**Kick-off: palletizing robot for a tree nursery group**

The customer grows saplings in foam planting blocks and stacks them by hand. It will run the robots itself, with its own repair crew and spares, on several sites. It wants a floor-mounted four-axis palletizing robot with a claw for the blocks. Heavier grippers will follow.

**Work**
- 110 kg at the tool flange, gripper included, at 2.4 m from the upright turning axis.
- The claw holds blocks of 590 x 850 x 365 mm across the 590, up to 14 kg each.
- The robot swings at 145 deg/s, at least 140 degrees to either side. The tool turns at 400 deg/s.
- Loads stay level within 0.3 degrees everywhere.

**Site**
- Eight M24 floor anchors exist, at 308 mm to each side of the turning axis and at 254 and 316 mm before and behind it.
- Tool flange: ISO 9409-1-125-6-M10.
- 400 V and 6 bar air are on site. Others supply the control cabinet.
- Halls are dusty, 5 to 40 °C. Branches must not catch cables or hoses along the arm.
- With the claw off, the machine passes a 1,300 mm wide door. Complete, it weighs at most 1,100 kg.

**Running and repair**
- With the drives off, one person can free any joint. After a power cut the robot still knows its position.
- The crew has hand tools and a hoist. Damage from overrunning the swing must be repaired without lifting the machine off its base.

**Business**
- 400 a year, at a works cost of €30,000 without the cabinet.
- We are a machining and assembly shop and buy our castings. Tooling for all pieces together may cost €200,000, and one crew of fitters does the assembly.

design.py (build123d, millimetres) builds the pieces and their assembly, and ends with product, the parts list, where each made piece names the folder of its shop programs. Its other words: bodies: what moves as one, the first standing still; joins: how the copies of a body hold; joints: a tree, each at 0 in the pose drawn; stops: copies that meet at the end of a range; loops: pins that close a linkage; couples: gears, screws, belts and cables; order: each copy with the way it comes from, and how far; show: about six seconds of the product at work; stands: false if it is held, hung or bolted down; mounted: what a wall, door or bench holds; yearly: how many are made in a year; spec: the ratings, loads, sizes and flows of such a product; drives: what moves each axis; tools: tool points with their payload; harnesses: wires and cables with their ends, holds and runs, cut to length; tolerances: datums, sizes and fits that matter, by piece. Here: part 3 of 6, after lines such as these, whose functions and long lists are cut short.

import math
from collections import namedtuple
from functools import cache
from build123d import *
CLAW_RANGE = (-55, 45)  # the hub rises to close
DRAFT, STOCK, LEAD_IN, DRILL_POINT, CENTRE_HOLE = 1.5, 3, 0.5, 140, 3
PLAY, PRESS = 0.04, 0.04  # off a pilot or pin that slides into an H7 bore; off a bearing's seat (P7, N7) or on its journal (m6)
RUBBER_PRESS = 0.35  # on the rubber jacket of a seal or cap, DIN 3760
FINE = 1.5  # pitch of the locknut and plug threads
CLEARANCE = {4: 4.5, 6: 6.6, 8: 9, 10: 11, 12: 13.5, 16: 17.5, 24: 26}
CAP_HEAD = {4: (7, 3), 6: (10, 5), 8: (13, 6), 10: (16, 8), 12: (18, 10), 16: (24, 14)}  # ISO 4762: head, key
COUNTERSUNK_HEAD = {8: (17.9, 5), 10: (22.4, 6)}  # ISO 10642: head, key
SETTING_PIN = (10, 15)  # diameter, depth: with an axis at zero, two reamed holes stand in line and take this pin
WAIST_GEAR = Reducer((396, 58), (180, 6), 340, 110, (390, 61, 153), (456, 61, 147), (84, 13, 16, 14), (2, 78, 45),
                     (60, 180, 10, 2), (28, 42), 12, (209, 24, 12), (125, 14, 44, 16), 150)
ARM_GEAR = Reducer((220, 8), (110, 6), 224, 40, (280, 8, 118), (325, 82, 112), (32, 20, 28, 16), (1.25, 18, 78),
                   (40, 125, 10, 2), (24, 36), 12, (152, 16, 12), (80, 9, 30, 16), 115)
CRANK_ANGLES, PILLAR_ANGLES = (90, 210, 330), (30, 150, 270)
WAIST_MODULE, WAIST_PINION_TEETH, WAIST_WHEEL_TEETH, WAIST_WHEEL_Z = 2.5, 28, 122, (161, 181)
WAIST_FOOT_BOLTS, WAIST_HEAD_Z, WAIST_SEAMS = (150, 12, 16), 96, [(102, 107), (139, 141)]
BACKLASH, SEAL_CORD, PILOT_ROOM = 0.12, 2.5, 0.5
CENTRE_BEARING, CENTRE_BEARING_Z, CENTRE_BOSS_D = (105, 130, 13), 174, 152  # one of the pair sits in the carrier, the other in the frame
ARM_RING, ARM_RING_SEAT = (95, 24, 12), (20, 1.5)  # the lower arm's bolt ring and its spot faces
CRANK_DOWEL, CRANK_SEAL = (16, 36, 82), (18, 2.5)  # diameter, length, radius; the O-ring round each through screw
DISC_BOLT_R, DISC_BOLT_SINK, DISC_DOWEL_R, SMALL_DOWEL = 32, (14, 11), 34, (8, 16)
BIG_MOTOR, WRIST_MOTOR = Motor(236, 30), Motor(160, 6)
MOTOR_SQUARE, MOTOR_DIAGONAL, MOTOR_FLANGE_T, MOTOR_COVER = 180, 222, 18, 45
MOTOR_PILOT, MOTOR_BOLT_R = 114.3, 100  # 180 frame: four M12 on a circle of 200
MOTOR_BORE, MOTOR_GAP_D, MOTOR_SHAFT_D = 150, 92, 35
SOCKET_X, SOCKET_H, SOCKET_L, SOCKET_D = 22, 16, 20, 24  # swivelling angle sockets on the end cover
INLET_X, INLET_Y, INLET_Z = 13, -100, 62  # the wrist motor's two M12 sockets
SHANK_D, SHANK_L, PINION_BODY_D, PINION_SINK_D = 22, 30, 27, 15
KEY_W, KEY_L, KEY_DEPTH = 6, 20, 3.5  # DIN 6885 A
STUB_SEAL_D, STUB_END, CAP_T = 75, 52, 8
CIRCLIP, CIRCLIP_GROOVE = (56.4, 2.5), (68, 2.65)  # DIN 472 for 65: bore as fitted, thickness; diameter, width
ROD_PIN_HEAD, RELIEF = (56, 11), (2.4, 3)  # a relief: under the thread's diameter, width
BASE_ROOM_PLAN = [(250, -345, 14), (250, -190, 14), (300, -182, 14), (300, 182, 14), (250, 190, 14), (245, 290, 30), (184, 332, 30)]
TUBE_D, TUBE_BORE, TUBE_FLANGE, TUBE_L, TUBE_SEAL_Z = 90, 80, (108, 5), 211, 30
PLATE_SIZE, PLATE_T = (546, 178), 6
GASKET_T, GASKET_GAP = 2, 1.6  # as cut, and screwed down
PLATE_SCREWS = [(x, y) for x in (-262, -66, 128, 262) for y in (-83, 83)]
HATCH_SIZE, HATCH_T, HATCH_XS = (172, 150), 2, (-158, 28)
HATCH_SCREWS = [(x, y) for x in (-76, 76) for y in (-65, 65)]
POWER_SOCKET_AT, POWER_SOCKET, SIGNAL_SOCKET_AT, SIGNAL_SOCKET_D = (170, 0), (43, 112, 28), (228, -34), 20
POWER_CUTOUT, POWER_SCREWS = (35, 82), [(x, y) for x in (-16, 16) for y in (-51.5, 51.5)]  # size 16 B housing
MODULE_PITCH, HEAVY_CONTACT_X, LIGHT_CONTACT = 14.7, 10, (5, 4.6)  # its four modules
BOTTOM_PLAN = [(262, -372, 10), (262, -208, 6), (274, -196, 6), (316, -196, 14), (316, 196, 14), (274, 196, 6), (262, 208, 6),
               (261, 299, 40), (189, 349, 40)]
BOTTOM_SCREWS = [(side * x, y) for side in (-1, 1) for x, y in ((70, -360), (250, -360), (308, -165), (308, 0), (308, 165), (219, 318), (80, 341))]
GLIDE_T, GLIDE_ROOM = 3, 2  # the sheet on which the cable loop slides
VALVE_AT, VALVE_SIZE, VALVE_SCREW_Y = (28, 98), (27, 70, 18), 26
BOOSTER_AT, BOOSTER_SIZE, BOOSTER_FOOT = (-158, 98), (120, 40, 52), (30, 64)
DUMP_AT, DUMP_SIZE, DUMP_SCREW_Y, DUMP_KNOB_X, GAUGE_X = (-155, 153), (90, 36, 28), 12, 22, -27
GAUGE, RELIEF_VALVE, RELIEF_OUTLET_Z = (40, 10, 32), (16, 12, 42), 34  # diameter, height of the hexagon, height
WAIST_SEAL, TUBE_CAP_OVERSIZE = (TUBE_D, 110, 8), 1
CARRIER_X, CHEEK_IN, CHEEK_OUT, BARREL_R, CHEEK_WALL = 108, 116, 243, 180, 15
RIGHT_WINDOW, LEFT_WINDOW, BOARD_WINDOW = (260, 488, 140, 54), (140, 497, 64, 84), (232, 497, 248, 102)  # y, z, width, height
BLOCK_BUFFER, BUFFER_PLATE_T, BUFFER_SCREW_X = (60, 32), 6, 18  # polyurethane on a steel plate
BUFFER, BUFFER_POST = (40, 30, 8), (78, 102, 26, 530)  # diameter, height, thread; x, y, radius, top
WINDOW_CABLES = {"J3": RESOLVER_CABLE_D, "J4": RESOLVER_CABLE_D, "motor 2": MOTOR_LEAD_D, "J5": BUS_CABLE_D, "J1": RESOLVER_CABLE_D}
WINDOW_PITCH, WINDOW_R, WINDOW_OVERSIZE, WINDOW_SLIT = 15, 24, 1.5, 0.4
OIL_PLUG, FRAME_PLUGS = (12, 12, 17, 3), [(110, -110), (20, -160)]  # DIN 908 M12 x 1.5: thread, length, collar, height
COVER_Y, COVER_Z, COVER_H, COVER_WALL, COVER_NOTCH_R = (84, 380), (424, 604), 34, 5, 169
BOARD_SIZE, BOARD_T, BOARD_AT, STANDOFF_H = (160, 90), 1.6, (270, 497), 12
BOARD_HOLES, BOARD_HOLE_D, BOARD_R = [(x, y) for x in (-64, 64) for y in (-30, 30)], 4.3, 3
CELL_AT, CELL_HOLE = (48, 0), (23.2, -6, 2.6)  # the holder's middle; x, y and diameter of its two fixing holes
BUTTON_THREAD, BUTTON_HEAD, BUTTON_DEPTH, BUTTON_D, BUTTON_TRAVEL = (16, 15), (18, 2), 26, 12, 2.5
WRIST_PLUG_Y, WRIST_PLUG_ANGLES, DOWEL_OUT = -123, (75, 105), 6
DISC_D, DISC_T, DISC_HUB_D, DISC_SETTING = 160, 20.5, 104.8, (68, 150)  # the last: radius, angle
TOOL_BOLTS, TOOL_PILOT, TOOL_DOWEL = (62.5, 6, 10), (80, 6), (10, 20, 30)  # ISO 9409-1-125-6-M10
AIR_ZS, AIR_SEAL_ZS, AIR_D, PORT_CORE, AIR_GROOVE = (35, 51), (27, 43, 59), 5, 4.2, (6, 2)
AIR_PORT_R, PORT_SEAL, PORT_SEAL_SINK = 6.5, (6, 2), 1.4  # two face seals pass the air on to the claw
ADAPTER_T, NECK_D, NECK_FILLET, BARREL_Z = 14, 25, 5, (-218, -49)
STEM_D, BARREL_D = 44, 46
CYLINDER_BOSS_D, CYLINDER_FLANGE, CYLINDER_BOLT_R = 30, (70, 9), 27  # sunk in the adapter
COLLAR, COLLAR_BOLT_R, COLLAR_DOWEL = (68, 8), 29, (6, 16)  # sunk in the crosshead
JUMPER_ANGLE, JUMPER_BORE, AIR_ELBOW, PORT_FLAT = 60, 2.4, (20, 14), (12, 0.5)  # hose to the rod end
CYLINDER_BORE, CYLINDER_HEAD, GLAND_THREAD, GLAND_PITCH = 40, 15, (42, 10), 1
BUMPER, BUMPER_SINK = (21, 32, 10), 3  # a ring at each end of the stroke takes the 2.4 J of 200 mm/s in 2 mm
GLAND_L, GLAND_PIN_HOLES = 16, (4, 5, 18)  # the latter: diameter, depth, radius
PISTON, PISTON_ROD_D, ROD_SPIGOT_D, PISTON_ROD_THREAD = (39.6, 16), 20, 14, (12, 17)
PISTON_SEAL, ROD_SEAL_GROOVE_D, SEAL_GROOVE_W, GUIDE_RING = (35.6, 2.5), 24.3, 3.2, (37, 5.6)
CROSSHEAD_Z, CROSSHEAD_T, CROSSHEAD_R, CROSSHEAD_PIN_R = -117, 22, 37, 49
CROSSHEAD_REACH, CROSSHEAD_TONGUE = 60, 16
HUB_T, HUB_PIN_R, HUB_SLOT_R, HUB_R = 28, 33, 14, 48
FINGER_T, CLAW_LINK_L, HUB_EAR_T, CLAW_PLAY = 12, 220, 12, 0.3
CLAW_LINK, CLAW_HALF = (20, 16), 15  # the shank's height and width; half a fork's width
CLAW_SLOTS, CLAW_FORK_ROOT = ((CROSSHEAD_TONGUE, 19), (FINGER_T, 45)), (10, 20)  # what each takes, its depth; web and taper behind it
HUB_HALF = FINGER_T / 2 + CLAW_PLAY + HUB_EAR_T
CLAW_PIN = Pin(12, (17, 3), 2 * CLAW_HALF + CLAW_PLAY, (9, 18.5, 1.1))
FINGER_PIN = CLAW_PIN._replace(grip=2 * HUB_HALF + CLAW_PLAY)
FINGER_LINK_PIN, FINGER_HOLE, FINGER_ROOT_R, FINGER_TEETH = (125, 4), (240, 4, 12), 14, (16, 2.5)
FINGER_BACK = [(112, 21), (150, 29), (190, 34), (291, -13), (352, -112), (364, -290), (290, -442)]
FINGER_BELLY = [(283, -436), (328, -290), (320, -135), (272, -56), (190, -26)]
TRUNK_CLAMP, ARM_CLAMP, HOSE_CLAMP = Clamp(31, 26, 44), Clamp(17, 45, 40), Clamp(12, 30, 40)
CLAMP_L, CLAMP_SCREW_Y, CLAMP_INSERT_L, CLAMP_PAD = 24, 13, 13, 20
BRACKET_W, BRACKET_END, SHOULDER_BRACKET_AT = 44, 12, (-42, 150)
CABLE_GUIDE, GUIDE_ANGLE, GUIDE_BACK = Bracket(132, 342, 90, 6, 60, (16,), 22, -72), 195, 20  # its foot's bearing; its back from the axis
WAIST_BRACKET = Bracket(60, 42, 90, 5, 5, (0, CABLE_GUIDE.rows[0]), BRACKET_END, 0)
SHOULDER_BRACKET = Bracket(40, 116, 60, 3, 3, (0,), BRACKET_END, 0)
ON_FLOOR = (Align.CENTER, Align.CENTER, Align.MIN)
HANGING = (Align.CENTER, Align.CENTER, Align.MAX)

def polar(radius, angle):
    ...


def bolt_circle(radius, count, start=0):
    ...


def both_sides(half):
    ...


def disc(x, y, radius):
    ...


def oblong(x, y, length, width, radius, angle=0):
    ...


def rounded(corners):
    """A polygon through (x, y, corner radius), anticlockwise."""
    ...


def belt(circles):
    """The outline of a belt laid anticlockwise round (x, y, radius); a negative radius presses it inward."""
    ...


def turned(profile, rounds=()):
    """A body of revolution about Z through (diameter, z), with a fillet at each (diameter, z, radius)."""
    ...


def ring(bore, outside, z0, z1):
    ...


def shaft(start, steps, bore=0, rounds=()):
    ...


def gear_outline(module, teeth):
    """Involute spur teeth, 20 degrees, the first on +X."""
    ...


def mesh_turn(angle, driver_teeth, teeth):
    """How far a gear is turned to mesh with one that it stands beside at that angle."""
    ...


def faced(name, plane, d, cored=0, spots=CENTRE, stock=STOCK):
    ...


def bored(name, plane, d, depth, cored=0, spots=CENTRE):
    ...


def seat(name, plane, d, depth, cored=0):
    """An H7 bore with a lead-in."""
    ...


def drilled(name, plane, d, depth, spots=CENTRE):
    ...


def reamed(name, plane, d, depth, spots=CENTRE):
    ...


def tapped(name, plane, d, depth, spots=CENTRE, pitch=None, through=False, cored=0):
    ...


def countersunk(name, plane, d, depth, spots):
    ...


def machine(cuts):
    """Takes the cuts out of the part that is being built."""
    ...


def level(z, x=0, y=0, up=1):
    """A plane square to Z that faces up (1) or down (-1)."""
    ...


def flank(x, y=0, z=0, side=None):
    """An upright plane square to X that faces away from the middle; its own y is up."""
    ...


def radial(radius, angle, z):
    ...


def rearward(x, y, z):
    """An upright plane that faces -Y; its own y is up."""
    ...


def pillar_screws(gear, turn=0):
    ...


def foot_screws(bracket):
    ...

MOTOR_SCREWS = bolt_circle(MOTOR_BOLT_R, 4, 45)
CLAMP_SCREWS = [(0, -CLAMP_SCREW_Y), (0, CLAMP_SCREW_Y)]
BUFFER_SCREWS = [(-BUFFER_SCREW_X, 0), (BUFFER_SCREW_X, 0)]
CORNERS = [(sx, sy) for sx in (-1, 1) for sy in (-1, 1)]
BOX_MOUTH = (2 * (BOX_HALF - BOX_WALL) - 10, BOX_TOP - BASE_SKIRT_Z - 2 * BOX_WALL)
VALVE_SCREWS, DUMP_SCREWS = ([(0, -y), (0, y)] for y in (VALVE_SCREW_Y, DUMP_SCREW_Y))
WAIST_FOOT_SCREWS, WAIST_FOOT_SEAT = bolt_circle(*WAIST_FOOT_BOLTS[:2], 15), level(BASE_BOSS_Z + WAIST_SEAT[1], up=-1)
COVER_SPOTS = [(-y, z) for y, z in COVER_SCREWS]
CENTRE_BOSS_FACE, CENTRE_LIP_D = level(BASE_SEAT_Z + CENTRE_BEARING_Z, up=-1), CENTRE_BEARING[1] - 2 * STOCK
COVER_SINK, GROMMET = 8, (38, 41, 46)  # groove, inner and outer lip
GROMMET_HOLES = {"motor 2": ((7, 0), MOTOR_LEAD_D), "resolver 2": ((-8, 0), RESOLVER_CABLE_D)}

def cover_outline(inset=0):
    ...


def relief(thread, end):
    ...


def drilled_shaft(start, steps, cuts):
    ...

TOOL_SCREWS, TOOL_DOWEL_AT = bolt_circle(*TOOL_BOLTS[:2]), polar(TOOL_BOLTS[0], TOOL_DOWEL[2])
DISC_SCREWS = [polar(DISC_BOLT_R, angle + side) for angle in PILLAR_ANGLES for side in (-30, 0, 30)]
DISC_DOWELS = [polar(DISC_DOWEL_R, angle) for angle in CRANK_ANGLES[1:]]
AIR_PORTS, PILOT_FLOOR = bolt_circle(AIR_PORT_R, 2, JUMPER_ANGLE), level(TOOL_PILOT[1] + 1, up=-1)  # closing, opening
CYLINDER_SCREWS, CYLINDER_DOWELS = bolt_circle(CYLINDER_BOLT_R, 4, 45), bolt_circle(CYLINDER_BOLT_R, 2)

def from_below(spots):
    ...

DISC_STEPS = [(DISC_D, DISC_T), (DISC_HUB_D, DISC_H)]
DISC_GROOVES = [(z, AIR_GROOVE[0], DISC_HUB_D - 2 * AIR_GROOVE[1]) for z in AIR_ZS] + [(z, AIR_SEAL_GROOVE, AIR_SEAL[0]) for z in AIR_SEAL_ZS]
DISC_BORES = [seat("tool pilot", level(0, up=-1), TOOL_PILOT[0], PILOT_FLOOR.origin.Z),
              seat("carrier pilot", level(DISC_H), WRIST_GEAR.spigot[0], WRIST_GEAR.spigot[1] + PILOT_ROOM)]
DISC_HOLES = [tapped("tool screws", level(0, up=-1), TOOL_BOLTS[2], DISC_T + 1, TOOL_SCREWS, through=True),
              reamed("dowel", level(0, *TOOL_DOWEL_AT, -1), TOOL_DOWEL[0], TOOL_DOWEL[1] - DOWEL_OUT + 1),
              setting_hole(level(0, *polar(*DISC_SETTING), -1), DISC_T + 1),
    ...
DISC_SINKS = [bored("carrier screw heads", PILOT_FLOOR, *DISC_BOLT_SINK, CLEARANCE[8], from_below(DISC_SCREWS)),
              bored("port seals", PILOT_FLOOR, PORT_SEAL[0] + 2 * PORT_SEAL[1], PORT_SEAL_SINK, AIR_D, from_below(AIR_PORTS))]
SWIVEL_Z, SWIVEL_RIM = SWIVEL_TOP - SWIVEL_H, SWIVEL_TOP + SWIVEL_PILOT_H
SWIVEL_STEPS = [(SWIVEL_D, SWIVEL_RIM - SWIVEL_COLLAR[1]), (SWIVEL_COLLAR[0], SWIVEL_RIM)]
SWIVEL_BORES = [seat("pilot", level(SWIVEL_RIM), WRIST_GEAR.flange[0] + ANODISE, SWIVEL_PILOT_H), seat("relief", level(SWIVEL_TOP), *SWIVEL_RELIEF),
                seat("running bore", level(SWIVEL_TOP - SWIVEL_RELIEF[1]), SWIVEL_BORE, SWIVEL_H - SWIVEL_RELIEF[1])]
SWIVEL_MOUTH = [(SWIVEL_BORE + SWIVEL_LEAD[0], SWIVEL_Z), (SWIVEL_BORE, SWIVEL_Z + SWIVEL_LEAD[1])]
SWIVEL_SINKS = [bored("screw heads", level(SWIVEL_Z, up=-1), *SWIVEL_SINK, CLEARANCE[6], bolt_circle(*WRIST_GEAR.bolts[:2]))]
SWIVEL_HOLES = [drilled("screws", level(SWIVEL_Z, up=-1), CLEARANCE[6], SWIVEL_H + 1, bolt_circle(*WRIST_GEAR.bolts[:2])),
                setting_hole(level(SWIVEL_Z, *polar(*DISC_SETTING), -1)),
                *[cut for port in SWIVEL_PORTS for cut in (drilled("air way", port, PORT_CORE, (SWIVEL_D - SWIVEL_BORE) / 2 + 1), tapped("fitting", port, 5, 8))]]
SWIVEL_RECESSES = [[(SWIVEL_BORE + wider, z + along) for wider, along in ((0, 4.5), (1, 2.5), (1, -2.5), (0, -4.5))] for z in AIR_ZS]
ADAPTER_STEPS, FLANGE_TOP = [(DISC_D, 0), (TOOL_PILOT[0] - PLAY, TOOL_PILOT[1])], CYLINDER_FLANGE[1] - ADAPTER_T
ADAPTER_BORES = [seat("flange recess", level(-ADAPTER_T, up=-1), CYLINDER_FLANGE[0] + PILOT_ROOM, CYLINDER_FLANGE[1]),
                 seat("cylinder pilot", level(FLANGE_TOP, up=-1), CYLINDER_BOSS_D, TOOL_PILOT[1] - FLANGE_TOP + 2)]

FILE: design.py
ADAPTER_CUTS = [countersunk("tool screws", level(-ADAPTER_T, up=-1), TOOL_BOLTS[2], ADAPTER_T + 1, TOOL_SCREWS),
                reamed("dowel", level(0, *TOOL_DOWEL_AT), TOOL_DOWEL[0] + PLAY / 2, DOWEL_OUT + 1),
                drilled("way for the setting pin", level(0, *polar(*DISC_SETTING)), CLEARANCE[SETTING_PIN[0]], ADAPTER_T + 1),
                countersunk("cylinder screws", level(TOOL_PILOT[1]), 8, TOOL_PILOT[1] - FLANGE_TOP + 1, CYLINDER_SCREWS),
                reamed("cylinder dowels", level(TOOL_PILOT[1]), SMALL_DOWEL[0] + PLAY / 2, TOOL_PILOT[1] - FLANGE_TOP + 1, CYLINDER_DOWELS)]


def grooves(sizes, over_d):
    """Takes (z, width, floor diameter) grooves out of the part that is being built."""
    add([ring(d, over_d + 1, z - width / 2, z + width / 2) for z, width, d in sizes], mode=Mode.SUBTRACT)


def hollow(wall):
    """Takes all that lies within a wall through (diameter, z) out of the part that is being built."""
    add(turned([(0, wall[0][1]), *wall, (0, wall[-1][1])]), mode=Mode.SUBTRACT)


def make_turning_disc():
    with BuildPart() as piece:
        add(shaft(0, DISC_STEPS))
        grooves(DISC_GROOVES, DISC_HUB_D)
        machine(DISC_BORES + DISC_HOLES + DISC_SINKS)
    return piece.part


def make_swivel_ring():
    with BuildPart() as piece:
        add(shaft(SWIVEL_Z, SWIVEL_STEPS))
        machine(SWIVEL_BORES + SWIVEL_HOLES + SWIVEL_SINKS)
        for wall in (SWIVEL_MOUTH, *SWIVEL_RECESSES):
            hollow(wall)
    return piece.part


def make_claw_adapter():
    return drilled_shaft(-ADAPTER_T, ADAPTER_STEPS, ADAPTER_BORES + ADAPTER_CUTS)


# ================================================================ the claw's air cylinder: z from the tool face, its ports toward +X
BORE_TOP, COLLAR_TOP = BARREL_Z[1] - CYLINDER_HEAD, CROSSHEAD_Z + CROSSHEAD_T / 2
BUMPER_OUT = BUMPER[2] - BUMPER_SINK
GLAND_TOP = BORE_TOP - 2 * BUMPER_OUT - PISTON[1] - (CLAW_RANGE[1] - CLAW_RANGE[0])
GLAND_THREAD_TOP, BOSS_TOP = BARREL_Z[0] + GLAND_THREAD[1], PILOT_FLOOR.origin.Z - 0.1
COLLAR_SCREWS, COLLAR_DOWELS = bolt_circle(COLLAR_BOLT_R, 4, 45), bolt_circle(COLLAR_BOLT_R, 2)
CYLINDER_STEPS = [(BARREL_D - PLAY, COLLAR_TOP - COLLAR[1]), (COLLAR[0], COLLAR_TOP), (STEM_D, BARREL_Z[1]), (NECK_D, -ADAPTER_T),
                  (CYLINDER_FLANGE[0], FLANGE_TOP), (CYLINDER_BOSS_D - PLAY, BOSS_TOP)]
CYLINDER_WALL = [(GLAND_THREAD[0] - GLAND_PITCH, BARREL_Z[0]), (GLAND_THREAD[0] - GLAND_PITCH, GLAND_THREAD_TOP + 3),
                 (CYLINDER_BORE, GLAND_THREAD_TOP + 5), (CYLINDER_BORE, BORE_TOP)]
CYLINDER_PORTS = [flank(d / 2 - PORT_FLAT[1], 0, z)
                  for d, z in ((BARREL_D, GLAND_TOP + BUMPER_OUT / 2), (STEM_D, BORE_TOP + (CYLINDER_HEAD + BUMPER_SINK) / 2))]
BUMPER_SEATS = [bored("bumper", face, BUMPER[1], BUMPER_SINK) for face in (level(GLAND_TOP), level(BORE_TOP, up=-1))]


def on_cylinder(spots):
    return [tuple(Vector(spot).rotate(Axis.Z, -JUMPER_ANGLE))[:2] for spot in spots]


CYLINDER_FLATS = [faced("port", port, PORT_FLAT[0], stock=PORT_FLAT[1]) for port in CYLINDER_PORTS]
CYLINDER_HOLES = [tapped("adapter screws", level(FLANGE_TOP), 8, CYLINDER_FLANGE[1] + 1, on_cylinder(CYLINDER_SCREWS), through=True),
                  reamed("adapter dowels", level(FLANGE_TOP), SMALL_DOWEL[0], CYLINDER_FLANGE[1] + 1, on_cylinder(CYLINDER_DOWELS)),
                  tapped("crosshead screws", level(COLLAR_TOP - COLLAR[1], up=-1), 6, COLLAR[1] + 1, from_below(on_cylinder(COLLAR_SCREWS)), through=True),
                  reamed("crosshead dowels", level(COLLAR_TOP - COLLAR[1], up=-1), COLLAR_DOWEL[0], COLLAR[1] + 1, from_below(on_cylinder(COLLAR_DOWELS))),
                  drilled("closing air", level(BOSS_TOP, AIR_PORT_R), AIR_D, BOSS_TOP - CYLINDER_PORTS[1].origin.Z + 1),
                  drilled("opening air", level(BOSS_TOP, -AIR_PORT_R), AIR_D, BOSS_TOP - BORE_TOP - BUMPER_SINK + 1),
                  tapped("rod end port", CYLINDER_PORTS[0], 5, 5, through=True), tapped("head port", CYLINDER_PORTS[1], 5, 5),
                  drilled("head port", CYLINDER_PORTS[1], PORT_CORE, STEM_D / 2 - AIR_PORT_R)]
GLAND_STEPS = [(BARREL_D, BARREL_Z[0]), relief(GLAND_THREAD[0], BARREL_Z[0] + RELIEF[1]), (GLAND_THREAD[0], GLAND_THREAD_TOP),
               (CYLINDER_BORE - PLAY, GLAND_TOP)]

GLAND_Z, GLAND_SEAL_Z, ROD_SEAL_Z = BARREL_Z[0] - GLAND_L, GLAND_TOP - BUMPER_SINK - 3, BARREL_Z[0] - GLAND_L / 2
GLAND_CUTS = [drilled("pin spanner", level(GLAND_Z, up=-1), *GLAND_PIN_HOLES[:2], bolt_circle(GLAND_PIN_HOLES[2], 2))]


def make_claw_cylinder():
    with BuildPart() as piece:
        add(shaft(BARREL_Z[0], CYLINDER_STEPS, rounds=[(NECK_D, z, NECK_FILLET) for z in (BARREL_Z[1], -ADAPTER_T)]))
        hollow(CYLINDER_WALL)
        hollow([(GLAND_THREAD[0], BARREL_Z[0]), (GLAND_THREAD[0], GLAND_THREAD_TOP)])
        machine([BUMPER_SEATS[1], *CYLINDER_FLATS, *CYLINDER_HOLES])
    return piece.part


def make_rod_gland():
    with BuildPart() as piece:
        add(shaft(GLAND_Z, GLAND_STEPS))
        grooves([(GLAND_SEAL_Z, SEAL_GROOVE_W, PISTON_SEAL[0])], CYLINDER_BORE)
        hollow([(ROD_SEAL_GROOVE_D, ROD_SEAL_Z + side * SEAL_GROOVE_W / 2) for side in (-1, 1)])
        machine([BUMPER_SEATS[0], seat("rod", level(GLAND_TOP - BUMPER_SINK), PISTON_ROD_D, GLAND_TOP - GLAND_Z), *GLAND_CUTS])
    return piece.part


# ================================================================ claw
LINK_SPREAD = HUB_PIN_R + FINGER_LINK_PIN[0] - CROSSHEAD_PIN_R
LINK_SLANT = math.degrees(math.acos(LINK_SPREAD / CLAW_LINK_L))
HUB_Z = CROSSHEAD_Z - CLAW_LINK_L * math.sin(math.radians(LINK_SLANT)) - FINGER_LINK_PIN[1]
FINGER_ANGLES = (0, 90, 180, 270)


def claw_pin_holes(pin, radius, half):
    return [reamed("pin", Plane(Rot(0, 0, angle) * Plane.XZ.offset(half).location * Pos(radius, 0)), pin.d, 2 * half + 1) for angle in FINGER_ANGLES]


COLLAR_SEAT = level(CROSSHEAD_T / 2 - COLLAR[1])
CROSSHEAD_BORES = [bored("collar recess", level(CROSSHEAD_T / 2), COLLAR[0] + PILOT_ROOM, COLLAR[1]),
                   seat("barrel", COLLAR_SEAT, BARREL_D, CROSSHEAD_T - COLLAR[1] + 1),
                   drilled("screws", COLLAR_SEAT, CLEARANCE[6], CROSSHEAD_T - COLLAR[1] + 1, COLLAR_SCREWS),
                   reamed("dowels", COLLAR_SEAT, COLLAR_DOWEL[0] + PLAY / 2, CROSSHEAD_T - COLLAR[1] + 1, COLLAR_DOWELS)]
HUB_BORES = [reamed("piston rod", level(HUB_T / 2), ROD_SPIGOT_D, HUB_T + 1)]
PISTON_Z, ROD_NUT_Z = GLAND_TOP + BUMPER_OUT - CLAW_RANGE[0], HUB_Z - HUB_T / 2
ROD_END_Z = ROD_NUT_Z - PISTON_ROD_THREAD[1]
PISTON_STEPS = [(PISTON_ROD_THREAD[0], ROD_NUT_Z), relief(PISTON_ROD_THREAD[0], ROD_NUT_Z + RELIEF[1]), (ROD_SPIGOT_D - PLAY / 2, ROD_NUT_Z + HUB_T),
                (PISTON_ROD_D - PLAY, PISTON_Z), (PISTON[0], PISTON_Z + PISTON[1])]
PISTON_GROOVES = [(PISTON_Z + 4, SEAL_GROOVE_W, PISTON_SEAL[0]), (PISTON_Z + 11, GUIDE_RING[1], GUIDE_RING[0])]


def make_claw_piston():
    with BuildPart() as piece:
        add(shaft(ROD_END_Z, PISTON_STEPS))
        grooves(PISTON_GROOVES, PISTON[0])
        with Locations((0, 0, ROD_END_Z)):
            Cone(CENTRE_HOLE * math.tan(math.radians(30)), 0, CENTRE_HOLE, align=ON_FLOOR, mode=Mode.SUBTRACT)
    return piece.part


def crosshead_outline():
    with BuildSketch() as outline:
        Circle(CROSSHEAD_R)
        for angle in (0, 90):
            RectangleRounded(2 * CROSSHEAD_REACH, CROSSHEAD_TONGUE, 1, rotation=angle)
        fillet([corner for corner in outline.vertices() if abs(math.hypot(corner.X, corner.Y) - CROSSHEAD_R) < 0.1], 5)
    return outline.face()


def make_crosshead():
    with BuildPart() as piece:
        extrude(crosshead_outline(), CROSSHEAD_T / 2, both=True)
        machine([*CROSSHEAD_BORES, *claw_pin_holes(CLAW_PIN, CROSSHEAD_PIN_R, CROSSHEAD_TONGUE / 2)])
    return piece.part


def claw_hub_outline():
    with BuildSketch() as outline:
        for angle in (0, 90):
            RectangleRounded(2 * HUB_R, 2 * HUB_HALF, 1, rotation=angle)
        fillet([corner for corner in outline.vertices() if abs(abs(corner.X) - abs(corner.Y)) < 0.1], 4.5)
        with PolarLocations(HUB_SLOT_R + HUB_R / 2, 4):
            RectangleRounded(HUB_R, FINGER_T + 2 * CLAW_PLAY, 4.5, mode=Mode.SUBTRACT)
    return outline.face()


def make_claw_hub():
    with BuildPart() as piece:
        extrude(claw_hub_outline(), HUB_T / 2, both=True)
        machine([*HUB_BORES, *claw_pin_holes(FINGER_PIN, HUB_PIN_R, HUB_HALF)])
    return piece.part


def finger_outline():
    pitch, height = FINGER_TEETH
    shank_x = 2.5 * FINGER_ROOT_R
    with BuildSketch() as outline:
        with BuildLine():
            ThreePointArc((0, -FINGER_ROOT_R), (-FINGER_ROOT_R, 0), (0, FINGER_ROOT_R))
            Polyline((0, FINGER_ROOT_R), (shank_x, FINGER_BACK[0][1]), FINGER_BACK[0])
            for k in range(0, len(FINGER_BACK) - 2, 2):
                ThreePointArc(*FINGER_BACK[k:k + 3])
            teeth = [FINGER_BELLY[0]]
            for first in (0, 2):
                grip = ThreePointArc(*FINGER_BELLY[first:first + 3], mode=Mode.PRIVATE)
                flanks = 2 * round(grip.length / pitch)
                along = [grip @ (k / flanks) for k in range(1, flanks + 1)]
                teeth += [spot + (grip.arc_center - spot).normalized() * height * (k % 2) for k, spot in enumerate(along, 1)]
            Polyline(FINGER_BACK[-1], *teeth, (shank_x, FINGER_BELLY[-1][1]), (0, -FINGER_ROOT_R))
        make_face()
        add(disc(*FINGER_HOLE[:2], FINGER_HOLE[2] / 2), mode=Mode.SUBTRACT)
    return outline.face()


FINGER_CUTS = [reamed("pin", level(FINGER_T, *spot), pin.d, FINGER_T + 1) for pin, spot in ((FINGER_PIN, (0, 0)), (CLAW_PIN, FINGER_LINK_PIN))]
CLAW_LINK_SIDE = rearward(0, -CLAW_HALF, CLAW_LINK[0] / 2)
CLAW_LINK_CUTS = [reamed("pins", CLAW_LINK_SIDE, CLAW_PIN.d, 2 * CLAW_HALF + 1, spots=[(0, 0), (CLAW_LINK_L, 0)])]


def cut_plate(outline, thickness, cuts=()):
    with BuildPart() as piece:
        extrude(outline, thickness, dir=(0, 0, 1))
        machine(cuts)
    return piece.part


def make_finger():
    return cut_plate(finger_outline(), FINGER_T, FINGER_CUTS)


def claw_link_outline():
    """Seen across its pins, with stock on both ends."""
    (web, taper), end = CLAW_FORK_ROOT, CLAW_LINK[0] / 2 + 1
    near, far = CLAW_SLOTS[0][1] + web, CLAW_LINK_L - CLAW_SLOTS[1][1] - web
    edge = [(-end, CLAW_HALF, 0.5), (near, CLAW_HALF, taper), (near + taper, CLAW_LINK[1] / 2, taper),
            (far - taper, CLAW_LINK[1] / 2, taper), (far, CLAW_HALF, taper), (CLAW_LINK_L + end, CLAW_HALF, 0.5)]
    with BuildSketch() as outline:
        add(rounded([(x, -y, r) for x, y, r in edge] + edge[::-1]))
        for x, (tongue, depth) in zip((0, CLAW_LINK_L), CLAW_SLOTS):
            add(oblong(x, 0, 2 * depth, tongue + 2 * CLAW_PLAY, 3), mode=Mode.SUBTRACT)
    return outline.face()


def make_claw_link():
    with BuildPart() as piece:
        extrude(claw_link_outline(), CLAW_LINK[0], dir=(0, 0, 1))
        with BuildSketch(CLAW_LINK_SIDE), Locations((CLAW_LINK_L / 2, 0)):
            SlotCenterToCenter(CLAW_LINK_L, CLAW_LINK[0])
        extrude(amount=-2 * CLAW_HALF, mode=Mode.INTERSECT)
        machine(CLAW_LINK_CUTS)
    return piece.part


# ================================================================ sheet pieces and the board
def pierced(outline, d, spots, windows=()):
    with BuildSketch() as sketch:
        add(outline)
        with Locations(*spots):
            Circle(d / 2, mode=Mode.SUBTRACT)
        for window in windows:
            add(window, mode=Mode.SUBTRACT)
    return sketch.face()


HATCH_WINDOW = [size - 36 for size in HATCH_SIZE]
WINDOW_HOLES = {name: (k - 2) * WINDOW_PITCH for k, name in enumerate(WINDOW_CABLES)}
HATCH_SPOTS = [(middle + x, y) for middle in HATCH_XS for x, y in HATCH_SCREWS]
POWER_SPOTS = [(POWER_SOCKET_AT[0] + x, POWER_SOCKET_AT[1] + y) for x, y in POWER_SCREWS]
PLATE_CUTS = [tapped("hatch screws", level(PLATE_T), 6, PLATE_T + 1, HATCH_SPOTS, through=True),
              tapped("socket screws", level(PLATE_T), 4, PLATE_T + 1, POWER_SPOTS, through=True)]


def connector_plate_outline():
    windows = [oblong(x, 0, *HATCH_WINDOW, 12) for x in HATCH_XS]
    windows += [oblong(*POWER_SOCKET_AT, *POWER_CUTOUT, 2), disc(*SIGNAL_SOCKET_AT, SIGNAL_SOCKET_D / 2 + 0.2)]
    return pierced(oblong(0, 0, *PLATE_SIZE, 5), CLEARANCE[6], PLATE_SCREWS, windows)


def box_gasket_outline():
    return pierced(oblong(0, 0, *PLATE_SIZE, 5), CLEARANCE[6], PLATE_SCREWS, [oblong(0, 0, *BOX_MOUTH, 14)])


def hatch_outline():
    return pierced(oblong(0, 0, *HATCH_SIZE, 12), CLEARANCE[6], HATCH_SCREWS)


def hatch_gasket_outline():
    return pierced(oblong(0, 0, *HATCH_SIZE, 12), CLEARANCE[6], HATCH_SCREWS, [oblong(0, 0, *HATCH_WINDOW, 12)])


def window_seal_outline():
    """Slit from the top through its holes, so that it opens round cables that have their plugs."""
    width, height = (size + 2 * WINDOW_OVERSIZE for size in LEFT_WINDOW[2:])
    with BuildSketch() as outline:
        RectangleRounded(width, height, WINDOW_R + WINDOW_OVERSIZE)
        add([disc(0, WINDOW_HOLES[name], d / 2) for name, d in WINDOW_CABLES.items()], mode=Mode.SUBTRACT)
        with Locations((0, min(WINDOW_HOLES.values()))):
            Rectangle(WINDOW_SLIT, height, align=(Align.CENTER, Align.MIN), mode=Mode.SUBTRACT)
    return outline.face()


def tube_cap_outline():
    """It closes round the cable guide and, slit from its rim, round the trunk."""
    d, trunk_x = WAIST_SEAL[1] + TUBE_CAP_OVERSIZE, CABLE_GUIDE.t + TRUNK_CLAMP.height - GUIDE_BACK
    with BuildSketch() as outline:
        Circle(d / 2)
        add(oblong(CABLE_GUIDE.t / 2 - GUIDE_BACK, 0, CABLE_GUIDE.t, BRACKET_W, 0.5), mode=Mode.SUBTRACT)
        with Locations((trunk_x, 0)):
            Circle(TRUNK_CLAMP.bore / 2, mode=Mode.SUBTRACT)
            Rectangle(d, WINDOW_SLIT, align=(Align.MIN, Align.CENTER), mode=Mode.SUBTRACT)
    return outline.face()


def glide_sheet_outline():
    with BuildSketch() as outline:
        add(rounded(both_sides(BASE_ROOM_PLAN)))
        offset(amount=-GLIDE_ROOM)
    return outline.face()


def bottom_plate_outline():
    return pierced(rounded(both_sides(BOTTOM_PLAN)), CLEARANCE[6], BOTTOM_SCREWS)


def bottom_gasket_outline():
    return pierced(rounded(both_sides(BOTTOM_PLAN)), CLEARANCE[6], BOTTOM_SCREWS, [rounded(both_sides(BASE_ROOM_PLAN))])


def cover_gasket_outline():
    return pierced(cover_outline(), CLEARANCE[6], COVER_SPOTS, [oblong(-BOARD_WINDOW[0], *BOARD_WINDOW[1:], 10)])


def make_connector_plate():
    return cut_plate(connector_plate_outline(), PLATE_T, PLATE_CUTS)


def make_box_gasket():
    return cut_plate(box_gasket_outline(), GASKET_T)


def make_hatch():
    return cut_plate(hatch_outline(), HATCH_T)


def make_hatch_gasket():
    return cut_plate(hatch_gasket_outline(), GASKET_T)


def make_window_seal():
    return cut_plate(window_seal_outline(), CHEEK_WALL)


def make_tube_cap():
    return cut_plate(tube_cap_outline(), CAP_T)


def make_glide_sheet():
    return cut_plate(glide_sheet_outline(), GLIDE_T)


def make_bottom_plate():
    return cut_plate(bottom_plate_outline(), HATCH_T)


def make_bottom_gasket():
    return cut_plate(bottom_gasket_outline(), GASKET_T)


def make_cover_gasket():
    return cut_plate(cover_gasket_outline(), GASKET_T)


def make_measurement_board():
    (x, y), (along, across_by, d) = CELL_AT, CELL_HOLE
    cell_holes = [disc(x + side * along, y + side * across_by, d / 2) for side in (-1, 1)]
    return cut_plate(pierced(oblong(0, 0, *BOARD_SIZE, BOARD_R), BOARD_HOLE_D, BOARD_HOLES, cell_holes), BOARD_T)


def bracket_seat(bracket, row=0):
    """Between two screws on the inside of a bracket's leg; X runs along the leg."""
    bend = Pos(0, 0, bracket.r + bracket.t) * Rot(0, -bracket.angle, 0)
    return bend * Pos(bracket.leg - BRACKET_END - row, 0, -bracket.r)


def strip_outline(bracket, length):
    """A bracket's foot, and that length of the strip beyond it."""
    half, corner = BRACKET_W / 2, bracket.inset - 2
    with BuildSketch() as outline:
        Polygon((-bracket.foot, -half), (length, -half), (length, half), (-bracket.foot, half), align=None)
        fillet(outline.vertices().group_by(Axis.X)[0], corner)
    return pierced(outline.face(), CLEARANCE[6], foot_screws(bracket))


def bent_bracket(bracket, cuts=()):
    with BuildPart() as piece:
        extrude(strip_outline(bracket, 0), bracket.t, dir=(0, 0, 1))
        with BuildSketch(Plane.YZ):
            Rectangle(BRACKET_W, bracket.t, align=(Align.CENTER, Align.MIN))
        revolve(axis=Axis((0, 0, bracket.r + bracket.t), (0, -1, 0)), revolution_arc=bracket.angle)
        with Locations(bracket_seat(bracket) * Pos(BRACKET_END - bracket.leg / 2, 0)):
            Box(bracket.leg, BRACKET_W, bracket.t, align=HANGING)
        machine([*[bored("leg screws", Plane(bracket_seat(bracket, row)), CLEARANCE[6], bracket.t, spots=CLAMP_SCREWS) for row in bracket.rows], *cuts])
    return piece.part


GUIDE_CUTS = [tapped("bracket screws", Plane(bracket_seat(CABLE_GUIDE)), 6, CABLE_GUIDE.t + 1, CLAMP_SCREWS, through=True)]


def make_cable_guide():
    return bent_bracket(CABLE_GUIDE, GUIDE_CUTS)


def make_waist_bracket():
    return bent_bracket(WAIST_BRACKET)


def make_shoulder_bracket():
    return bent_bracket(SHOULDER_BRACKET)


# ================================================================ bought: two-stage cycloidal reducers
def reducer_levels(gear):
    """Where the two discs, the carrier's rear plate and the spur gears begin."""
    first, disc_t, plate_t, _ = gear.stack
    return first, first + disc_t + 1, first + 2 * disc_t + 3, first + 2 * disc_t + plate_t + 5


def crank_spots(gear):
    module, sun, planet = gear.gears
    return [polar(module * (sun + planet) / 2, angle) for angle in CRANK_ANGLES]


def main_bearing_size(gear):
    return gear.plate_d + PLAY, gear.plate_d + 3 * gear.ball + 4, gear.ball + 3


def main_bearing_zs(gear):
    first, _, plate, _ = reducer_levels(gear)
    return first - 2 - main_bearing_size(gear)[2], plate


def drain_face(gear, drain):
    return radial(gear.flange[0] / 2, *drain)


def reducer_case(gear, drain=None):
    first, _, plate, _ = reducer_levels(gear)
    count, radius, pin_d, _ = gear.pins
    (body_d, z0, z1), (flange_d, f0, f1) = gear.case, gear.flange
    race_d = main_bearing_size(gear)[1]
    with BuildPart() as case:
        add(ring(race_d, body_d - PLAY, z0, z1))
        add(ring(race_d, flange_d - PLAY, f0, f1))
        add(ring(gear.plate_d + 0.2, race_d, z0, z0 + 4))  # the carrier's lip seal
        add(ring(2 * radius, race_d, first - 2, plate))
        add(ring(body_d - 1.6 * SEAL_CORD, body_d, gear.ring_z - 1.7, gear.ring_z + 1.7), mode=Mode.SUBTRACT)
        with BuildSketch(level(first)), PolarLocations(radius, count):
            Circle(pin_d / 2)
        extrude(amount=plate - first - 2)
        spots = bolt_circle(*gear.bolts[:2])
        machine([bored("flange screws", level(f1), CLEARANCE[gear.bolts[2]], f1 - f0, spots=spots)])
        if drain:
            face = drain_face(gear, drain)
            machine([bored("drain plug", face, OIL_PLUG[0], 14), bored("drain", face, OIL_PLUG[0] - FINE, (flange_d - race_d) / 2 - 1),
                     bored("way past the bearing", level(drain[1], *polar(race_d / 2 + 2, drain[0])), 8, drain[1] - z0 - 3)])
        if gear is WAIST_GEAR:
            machine([bored("screw heads", level(f0, up=-1), 20, WAIST_HEAD_Z - f0, spots=spots)])
            add([ring(flange_d - 8, flange_d, *seam) for seam in WAIST_SEAMS], mode=Mode.SUBTRACT)
    return case.part


def pillars(gear, room=0):
    radius, spread, width, _ = gear.pillars
    return [belt([(*polar(radius, angle + side * spread), width / 2 + room) for side in (-1, 1)]) for angle in PILLAR_ANGLES]


OUTPUT_FACE = level(0, up=-1)
WAIST_CARRIER_CUTS = [bored("screws", OUTPUT_FACE, WAIST_FOOT_BOLTS[2], 32, spots=WAIST_FOOT_SCREWS)]
ARM_CARRIER_CUTS = [bored("screws", OUTPUT_FACE, ARM_RING[2], 22, spots=bolt_circle(*ARM_RING[:2]))]
# The carriers' dowel holes are drilled and reamed on the bench, through those of the crank or disc that is screwed on
# No driver reaches the crank's hub from inside, so its screws come through the carrier.
CRANK_CARRIER_CUTS = [bored("through screws", OUTPUT_FACE, CLEARANCE[ARM_GEAR.pillars[3]], ARM_GEAR.case[2], spots=from_below(pillar_screws(ARM_GEAR))),
                      bored("seals", OUTPUT_FACE, CRANK_SEAL[0] + 2 * CRANK_SEAL[1] + 0.5, 0.76 * CRANK_SEAL[1], spots=from_below(pillar_screws(ARM_GEAR))),
                      bored("dowels", OUTPUT_FACE, CRANK_DOWEL[0] + PLAY / 2, CRANK_DOWEL[1] / 2 + 1, spots=[polar(CRANK_DOWEL[2], -angle) for angle in CRANK_ANGLES])]
WRIST_CARRIER_CUTS = [bored("screws", OUTPUT_FACE, 8, 15, spots=from_below(DISC_SCREWS)),
                      bored("dowels", OUTPUT_FACE, SMALL_DOWEL[0] + PLAY / 2, DOWEL_OUT + 1, spots=from_below(DISC_DOWELS))]


def reducer_carrier(gear, cuts):
    first, _, plate, gears = reducer_levels(gear)
    with BuildPart() as carrier:
        add(shaft(-gear.spigot[1], [(gear.spigot[0] - PLAY, 0), gear.nose, (gear.plate_d, first - 2)]))
        extrude([Pos(0, 0, first - 2) * pillar for pillar in pillars(gear)], plate - first + 2, dir=(0, 0, 1))
        add(ring(gear.bore, gear.plate_d, plate, gears - 2))
        machine([bored("crank journals", level(gears - 2), gear.crank[0] + PLAY, gears - first + 11, spots=crank_spots(gear)), *cuts])
        if gear is WAIST_GEAR:
            machine([bored("cable way", level(first), TUBE_D + 0.2, first + gear.spigot[1]),
                     bored("centre gear bearing", level(gears - 2), *CENTRE_BEARING[1:]), bored("its lip", level(gears - 2), CENTRE_LIP_D, gear.stack[2])])
            with BuildSketch(level(gear.nose[1] / 2)):  # the scalloped band
                Circle(gear.nose[0] / 2 + 6)
                Circle(gear.plate_d / 2, mode=Mode.SUBTRACT)
            extrude(amount=gear.nose[1] / 2 - 1)
            machine([bored("room for the case's screws", level(gear.nose[1]), 21, gear.nose[1], spots=bolt_circle(*gear.bolts[:2]))])
    return carrier.part


def reducer_crank(gear):
    """An eccentric shaft with its thrust collars and spur gear."""
    first, second, plate, gears = reducer_levels(gear)
    module, sun, planet = gear.gears
    with BuildPart() as crank:
        add(ring(0, gear.crank[0], first - 12.8, gears))
        add([ring(0, gear.crank[1] + 6, z0 + 0.05, z1 - 0.05) for z0, z1 in ((first - 2, first), (second - 1, second), (plate - 2, plate))])
        with Locations((gear.pins[3], 0, first), (-gear.pins[3], 0, second)):
            Cylinder(gear.crank[1] / 2, gear.stack[1], align=ON_FLOOR)
        extrude(Pos(0, 0, gears) * Rot(0, 0, mesh_turn(CRANK_ANGLES[0], sun, planet)) * gear_outline(module, planet), gear.stack[3], dir=(0, 0, 1))
    return crank.part


def reducer_disc(gear):
    """A cycloidal disc, with one lobe fewer than the case has pins."""
    count, radius, pin_d, throw = gear.pins

    def lobe(t):
        pin = Vector(polar(radius, t)) - Vector(polar(throw, count * t))
        outward = (Vector(polar(radius, t)) - Vector(polar(throw * count, count * t))).normalized()
        return pin - outward * (pin_d / 2 + 0.15)

    points = [lobe(360 * k / (8 * (count - 1))) for k in range(8 * (count - 1) + 1)]
    with BuildPart() as lobed:
        with BuildSketch():
            with BuildLine():
                add([Edge.make_three_point_arc(*points[k:k + 3]) for k in range(0, len(points) - 2, 2)])
            make_face()
            Circle(gear.bore / 2, mode=Mode.SUBTRACT)
            add(pillars(gear, throw + 1), mode=Mode.SUBTRACT)
            with Locations(*crank_spots(gear)):
                Circle((gear.crank[1] + PLAY) / 2, mode=Mode.SUBTRACT)
        extrude(amount=gear.stack[1] / 2, both=True)
    return lobed.part


def make_centre_gear():
    gears, (journal_d, _, width) = reducer_levels(WAIST_GEAR)[3], CENTRE_BEARING
    with BuildPart() as wheel:
        add(ring(0, WAIST_GEAR.bore + 24, gears, WAIST_WHEEL_Z[0]))
        extrude(Pos(0, 0, gears) * gear_outline(*WAIST_GEAR.gears[:2]), WAIST_GEAR.stack[3], dir=(0, 0, 1))
        extrude(Pos(0, 0, WAIST_WHEEL_Z[0]) * gear_outline(WAIST_MODULE, WAIST_WHEEL_TEETH), WAIST_WHEEL_Z[1] - WAIST_WHEEL_Z[0], dir=(0, 0, 1))
        add(ring(0, CENTRE_BOSS_D + 6, CENTRE_BEARING_Z - 3, WAIST_WHEEL_Z[1]), mode=Mode.SUBTRACT)
        add(shaft(gears - 2 - width, [(journal_d - PLAY, gears - 2 + PLAY), (journal_d + 7, CENTRE_BEARING_Z), (journal_d + PRESS / 2, CENTRE_BEARING_Z + width)]))
        add(ring(0, TUBE_D + 4, 0, CENTRE_BEARING_Z + width), mode=Mode.SUBTRACT)
    return wheel.part


# ================================================================ bought: servo motors; z from the flange's face
def motor_outline():
    with BuildSketch() as outline:
        Rectangle(MOTOR_SQUARE, MOTOR_SQUARE)
        Rectangle(MOTOR_DIAGONAL - 14, MOTOR_DIAGONAL - 14, rotation=45, mode=Mode.INTERSECT)
        fillet(outline.vertices(), 6)
        with PolarLocations(MOTOR_BOLT_R + 10, 4, 45):  # flutes over the screws
            SlotCenterToCenter(20, 22, mode=Mode.SUBTRACT)
    return outline.face()


def motor_housing(motor):
    back, shield = motor.length - MOTOR_COVER, motor.length - 80
    with BuildPart() as housing:
        extrude(motor_outline(), back, dir=(0, 0, 1))
        chamfer(housing.edges().group_by(Axis.Z)[-1], 1)
        extrude(oblong(0, 0, MOTOR_SQUARE, MOTOR_SQUARE, 26), MOTOR_FLANGE_T)
        add(shaft(-5, [(MOTOR_PILOT - PLAY, -3.9), (MOTOR_PILOT - 3.2, -1.1), (MOTOR_PILOT - PLAY, 0)]))
        if motor is WRIST_MOTOR:
            with Locations(Plane.XZ.offset(MOTOR_SQUARE / 2)), Locations((-INLET_X, INLET_Z), (INLET_X, INLET_Z)):
                Cylinder(8, -INLET_Y - MOTOR_SQUARE / 2, align=ON_FLOOR)
        room = [(0, -5), (MOTOR_SHAFT_D + 0.2, -5), (MOTOR_SHAFT_D + 0.2, 3), (72, 3), (72, 20), (MOTOR_BORE, 20), (MOTOR_BORE, shield),
                (52, shield), (52, shield + 15), (MOTOR_BORE, shield + 15), (MOTOR_BORE, back), (0, back)]
        add(turned(room), mode=Mode.SUBTRACT)
        machine([bored("screws", level(MOTOR_FLANGE_T), CLEARANCE[12], MOTOR_FLANGE_T, spots=MOTOR_SCREWS)])
    return housing.part


def make_motor_cover():
    with BuildPart() as cover:
        extrude(motor_outline(), MOTOR_COVER, dir=(0, 0, 1))
        fillet(cover.edges().group_by(Axis.Z)[-1], 3)
        Cylinder(MOTOR_BORE / 2, MOTOR_COVER - 5, align=ON_FLOOR, mode=Mode.SUBTRACT)
    return cover.part


def motor_stator(motor):
    """A twelve-slot stack between its winding heads."""
    z0, z1 = 34, motor.length - 94
    with BuildPart() as stator:
        with BuildSketch(level(z0)):
            Circle(MOTOR_BORE / 2)
            Circle(MOTOR_GAP_D / 2 + 0.5, mode=Mode.SUBTRACT)
            with PolarLocations(MOTOR_GAP_D / 2, 12):
                Rectangle(36, 3, mode=Mode.SUBTRACT)
        extrude(amount=z1 - z0)
        for z in (z0 - 11, z1):
            add(ring(MOTOR_GAP_D + 8, MOTOR_BORE - 12, z, z + 11))
    return stator.part


def motor_rotor(motor):
    with BuildPart() as rotor:
        add(shaft(-motor.shaft, [(MOTOR_SHAFT_D, 20), (44, 34), (MOTOR_GAP_D - 1, motor.length - 94), (32, motor.length - 80), (25, motor.length - 12)]))
        end = level(-motor.shaft, up=-1)
        machine([bored("pinion seat", end, SHANK_D, SHANK_L + 1), bored("pinion screw", end, 8, SHANK_L + 22)])
        with Locations((SHANK_D / 2, 0, -motor.shaft)):
            Box(2 * (KEY_W - KEY_DEPTH + 0.3), KEY_W, SHANK_L, align=ON_FLOOR, mode=Mode.SUBTRACT)
    return rotor.part


def make_motor_brake():
    """Magnet body, armature, friction disc and pressure plate."""
    return shaft(0, [(125, 16), (112, 17), (125, 22), (104, 26), (125, 30)], 25.2)


def make_resolver():
    return shaft(0, [(62, 3), (52, 21)], 25.6)


def make_motor_socket():
    """Its foot on z = 0, its mouth toward +X."""
    with BuildPart() as socket:
        Cylinder(SOCKET_D / 2 - 1, SOCKET_H, align=ON_FLOOR)
        extrude(Plane.YZ.offset(-SOCKET_D / 2) * disc(0, SOCKET_H, SOCKET_D / 2), SOCKET_L + SOCKET_D / 2)
    return socket.part


# ================================================================ bought: bearings, seals and fasteners
def ball_ring(size, outer=True, inner=True, sealed=False):
    """A ball bearing, or one of its rings; the balls go with the inner one, the seals with the outer."""
    bore, outside, width = size
    pitch, ball = (bore + outside) / 2, 0.28 * (outside - bore)
    with BuildPart() as bearing:
        if outer:
            add(ring(pitch + 0.7 * ball, outside, 0, width))
        if sealed:
            add([ring(pitch - 0.7 * ball + 0.1, outside, z, z + 2) for z in (1, width - 3)])
        with Locations((0, 0, width / 2)):
            if inner:
                with PolarLocations(pitch / 2, min(round(2 * pitch / ball), 24)):
                    Sphere(ball / 2, rotation=(0, 0, 90))
            else:
                Torus(pitch / 2, ball / 2 + 0.03, mode=Mode.SUBTRACT)
        if inner:
            add(ring(bore, pitch - 0.7 * ball, 0, width))
    return bearing.part


def taper_race(size, rows):
    """The outer raceway of one or two rows of taper rollers."""
    bore, outside, width = size
    narrow, wide = outside - 0.42 * (outside - bore), outside - 0.14 * (outside - bore)
    return [(narrow, 0), (wide, 0.78 * width)] if rows == 1 else [(wide - 2, 0), (narrow, width / 2), (wide - 2, width)]


def taper_cup(size, rows):
    race = taper_race(size, rows)
    return turned([*race, (size[1], race[-1][1]), (size[1], 0)])


def taper_cone(size, rows):
    """The inner ring with the envelope of its rollers."""
    bore, outside, width = size
    rib = bore + 0.4 * (outside - bore)
    with BuildPart() as cone:
        race = [(d - 0.08, z) for d, z in taper_race(size, rows)]
        add(turned([*race, (bore, race[-1][1]), (bore, 0)]))
        add(ring(0, outside, 1.5, race[-1][1] - 1.5), mode=Mode.INTERSECT)
        add(ring(bore, rib, 0, width))
    return cone.part


def lip_seal(bore, outside, width):
    heel = bore + 0.25 * (outside - bore)
    return turned([(outside + RUBBER_PRESS, 0), (outside + RUBBER_PRESS, width), (outside - 4, width), (outside - 4, 2),
                   (heel + 3, 2), (heel + 1, width - 1), (bore, 0.7 * width), (heel - 1, 0)])


def sealing_cap(d):
    return turned([(d + RUBBER_PRESS, 0), (d + RUBBER_PRESS, CAP_T - 1), (d - 2, CAP_T), (0, CAP_T), (0, CAP_T - 2), (d - 4, CAP_T - 2), (d - 4, 0)])


def make_circlip():
    (bore, thickness), outside = CIRCLIP, CIRCLIP_GROOVE[0]
    with BuildPart() as clip:
        with BuildSketch():
            Circle(outside / 2)
            with Locations((1, 0)):
                Circle(bore / 2 + 1, mode=Mode.SUBTRACT)
            with Locations((outside / 2, 0)):
                Rectangle(outside, 14, mode=Mode.SUBTRACT)
            with Locations(*[polar(outside / 2 - 4, side * 15) for side in (-1, 1)]):
                Circle(3.6)
                Circle(1.5, mode=Mode.SUBTRACT)
        extrude(amount=thickness)
    return clip.part


def o_ring(bore, cord):
    with BuildPart() as seal:
        Torus((bore + cord) / 2, cord / 2)
    return seal.part


def locknut(size):
    thread, outside, width = size
    with BuildPart() as nut:
        add(turned([(thread, 0), (outside - 8, 0), (outside, 2.5), (outside, width), (thread, width)]))
        with PolarLocations(outside / 2, 4):
            Box(5, 6, width, align=ON_FLOOR, mode=Mode.SUBTRACT)
    return nut.part


def socket_screw(d, length, head, key):
    """The head's outline runs from the shank to its top."""
    with BuildPart() as screw:
        add(turned([(0, -length), (0.8 * d, -length), (d, 0.1 * d - length), *head, (0, head[-1][1])]))
        with BuildSketch(level(head[-1][1])):
            RegularPolygon(key / 2, 6, major_radius=False)
        extrude(amount=-0.6 * key, mode=Mode.SUBTRACT)
    return screw.part


def cap_screw(d, length):
    head, key = CAP_HEAD[d]
    return socket_screw(d, length, [(d, 0), (head, 0), (head, 0.9 * d), (head - 0.2 * d, d)], key)


def button_screw(length):
    return socket_screw(6, length, [(6, 0), (10.5, 0), (10.5, 0.5), (8.5, 2.1), (5, 3.3)], 4)

def countersunk_screw(d, length):
    head, key = COUNTERSUNK_HEAD[d]
    return socket_screw(d, length, [(d, (d - head) / 2), (head, 0)], key)


def washer(bore, outside, thickness):
    return ring(bore, outside, 0, thickness)


def make_guide_ring():
    with BuildPart() as band:
        add(ring(GUIDE_RING[0], CYLINDER_BORE - PLAY, -GUIDE_RING[1] / 2, GUIDE_RING[1] / 2))
        with Locations((CYLINDER_BORE / 2, 0)):
            Box(8, 2, GUIDE_RING[1], mode=Mode.SUBTRACT)
    return band.part


def dowel(d, length):
    """Ground to m6."""
    return shaft(0, [(d + PRESS / 4, length)])


def block_buffer(height):
    with BuildPart() as buffer:
        extrude(oblong(0, 0, *BLOCK_BUFFER, 3), height)
        fillet(buffer.edges().group_by(Axis.Z)[-1], 2)
        machine([bored("screws", level(height), CLEARANCE[6], height, spots=BUFFER_SCREWS),
                 bored("screw heads", level(height), 11, height - BUFFER_PLATE_T, spots=BUFFER_SCREWS)])
    return buffer.part


def make_crank_buffer(stud=12):
    d, height, thread = BUFFER
    return turned([(0, -stud), (thread, -stud), (thread, 0), (d, 0), (d, height - 3), (d - 6, height), (0, height)])


def make_key():
    with BuildPart() as key:
        with BuildSketch(flank(SHANK_D / 2 - KEY_DEPTH, 0, SHANK_L / 2)):
            SlotOverall(KEY_L, KEY_W, rotation=90)
        extrude(amount=KEY_W)
    return key.part


def pin_clip(pin):
    groove, outside, thickness = pin.clip
    with BuildPart() as clip:
        add(ring(groove, outside, 0, thickness))
        with Locations((outside / 2, 0)):
            Box(outside, 0.83 * groove, thickness, align=ON_FLOOR, mode=Mode.SUBTRACT)
    return clip.part


def make_rod_nut():
    with BuildPart() as nut:
        add(hexagon(18, 10.8, PISTON_ROD_THREAD[0], 10.8))
        add(ring(PISTON_ROD_THREAD[0], 16.9, 10.8, 14.4))
    return nut.part


def hexagon(flats, height, bore, depth, stud=0):
    with BuildPart() as piece:
        with BuildSketch():
            RegularPolygon(flats / 2, 6, major_radius=False)
        extrude(amount=height)
        machine([bored("thread", level(height), bore, depth)])
        if stud:
            Cylinder(bore / 2, stud, align=HANGING)
    return piece.part


# ================================================================ bought: sockets, clamps and air parts
*POWER_MODULES, AIR_MODULE = [(k - 1.5) * MODULE_PITCH for k in range(4)]
HEAVY_CONTACTS = [(side * HEAVY_CONTACT_X, y) for y in POWER_MODULES for side in (-1, 0, 1)]
LIGHT_CONTACTS = [(sx * LIGHT_CONTACT[0], y + sy * LIGHT_CONTACT[1]) for y in POWER_MODULES for sx, sy in CORNERS]


def make_power_socket():
    width, length, height = POWER_SOCKET
    with BuildPart() as socket:
        extrude(pierced(oblong(0, 0, width, length, 5), CLEARANCE[4], POWER_SCREWS), 4)
        extrude(oblong(0, 0, width, length - 19, 4), height)
        extrude(oblong(0, 0, POWER_CUTOUT[0] - 1, POWER_CUTOUT[1] - 1, 2), -12)
        extrude(Pos(0, 0, height) * oblong(0, 0, width - 8, length - 27, 2), -10, mode=Mode.SUBTRACT)
        for spots, d in ((HEAVY_CONTACTS, 4), (LIGHT_CONTACTS, 1.6), ([(0, AIR_MODULE)], 8)):
            with Locations((0, 0, height - 10)), Locations(*spots):
                Cylinder(d / 2, 8, align=ON_FLOOR)
        with Locations((0, -22, height / 2), (0, 22, height / 2)):  # pegs for the hood's levers
            Cylinder(4, width + 12, rotation=(0, 90, 0))
    return socket.part


def make_signal_socket():
    with BuildPart() as socket:
        add(shaft(-10, [(SIGNAL_SOCKET_D, 0), (28, 4), (23, 20)]))
        machine([bored("mouth", level(20), 19, 12)])
    return socket.part


def cable_clamp(clamp, through=False):
    """Its foot on z = 0; the bundle runs along X."""
    top = clamp.height + clamp.bore / 2 + 5
    with BuildPart() as block:
        Box(CLAMP_L, clamp.width, top, align=ON_FLOOR)
        with Locations((0, 0, clamp.height)):
            Cylinder(clamp.bore / 2, CLAMP_L, rotation=(0, 90, 0), mode=Mode.SUBTRACT)
        chamfer(block.edges().filter_by(GeomType.CIRCLE), 2)
        machine([bored("screws", level(0, up=-1), *((CLEARANCE[6], top) if through else (6, CLAMP_INSERT_L)), spots=CLAMP_SCREWS)])
    return block.part


def make_grommet():
    groove, inside, outside = GROMMET
    holes = [bored(name, level(COVER_WALL + 3, *spot), d, COVER_WALL + 6) for name, (spot, d) in GROMMET_HOLES.items()]
    return drilled_shaft(-3, [(inside, 0), (groove + RUBBER_PRESS, COVER_WALL), (outside, COVER_WALL + 3)], holes)


BUTTON_TABS, BUTTON_TAB_L = [(0, -4), (0, 4)], 7


def make_release_switch():
    """z from the panel's face."""
    (d, length), (head_d, head_h) = BUTTON_THREAD, BUTTON_HEAD
    with BuildPart() as switch:
        add(shaft(-BUTTON_DEPTH, [(d - 2, -length), (d, 0), (head_d, head_h)]))
        hollow([(BUTTON_D + 0.2, head_h), (BUTTON_D + 0.2, 0), (BUTTON_D + 1.2, 0), (BUTTON_D + 1.2, -3 - BUTTON_TRAVEL)])
        with Locations(*[(*tab, -BUTTON_DEPTH) for tab in BUTTON_TABS]):
            Box(2.8, 0.5, BUTTON_TAB_L, align=HANGING)
    return switch.part


def make_release_button():
    return turned([(0, -3), (BUTTON_D + 1, -3), (BUTTON_D + 1, 0), (BUTTON_D, 0), (BUTTON_D, BUTTON_HEAD[1] + 0.3), (0, BUTTON_HEAD[1] + 0.3)])


def make_air_fitting():
    """The throttle's needle stands to the side."""
    with BuildPart() as fitting:
        add(shaft(-5, [(5, 0), (11, 16), (8, 18), (11, 20)], 2.5))
        add(flank(4, 0, 9).location * shaft(0, [(7, 6), (4, 10)]))
    return fitting.part


PUSH_IN, VALVE_COIL_Y = (12, 14), VALVE_SIZE[1] / 2 + 13  # a hose port: diameter, length
# open, supply, close, exhaust
VALVE_PORTS = [flank(side * (VALVE_SIZE[0] / 2 + PUSH_IN[1]), y, VALVE_SIZE[2] / 2) for side, y in ((1, -16), (-1, 8), (1, 16), (-1, -12))]
BOOSTER_PORTS = [flank(BOOSTER_SIZE[0] / 2 + PUSH_IN[1], y, z) for y, z in ((10, 42), (10, 20), (-10, 14))]  # in, out, exhaust
DUMP_PORTS = [flank(DUMP_SIZE[0] / 2 + PUSH_IN[1], y, z) for y, z in ((10, 20), (-10, 9))]  # in, out
GAUGE_PORT, RELIEF_PORT = level(DUMP_SIZE[2], GAUGE_X), flank(-DUMP_SIZE[0] / 2, 0, DUMP_SIZE[2] / 2)
RELIEF_OUTLET = radial(RELIEF_VALVE[0] / 2 + PUSH_IN[1], 0, RELIEF_OUTLET_Z)


def make_valve():
    with BuildPart() as valve:
        Box(*VALVE_SIZE, align=ON_FLOOR)
        with Locations((0, VALVE_COIL_Y)):
            Box(VALVE_SIZE[0], 26, 26, align=ON_FLOOR)
        add([port.location * ring(0, PUSH_IN[0], -PUSH_IN[1], 0) for port in VALVE_PORTS])
        machine([bored("screws", level(0, up=-1), CLEARANCE[4], VALVE_SIZE[2], spots=VALVE_SCREWS)])
    return valve.part
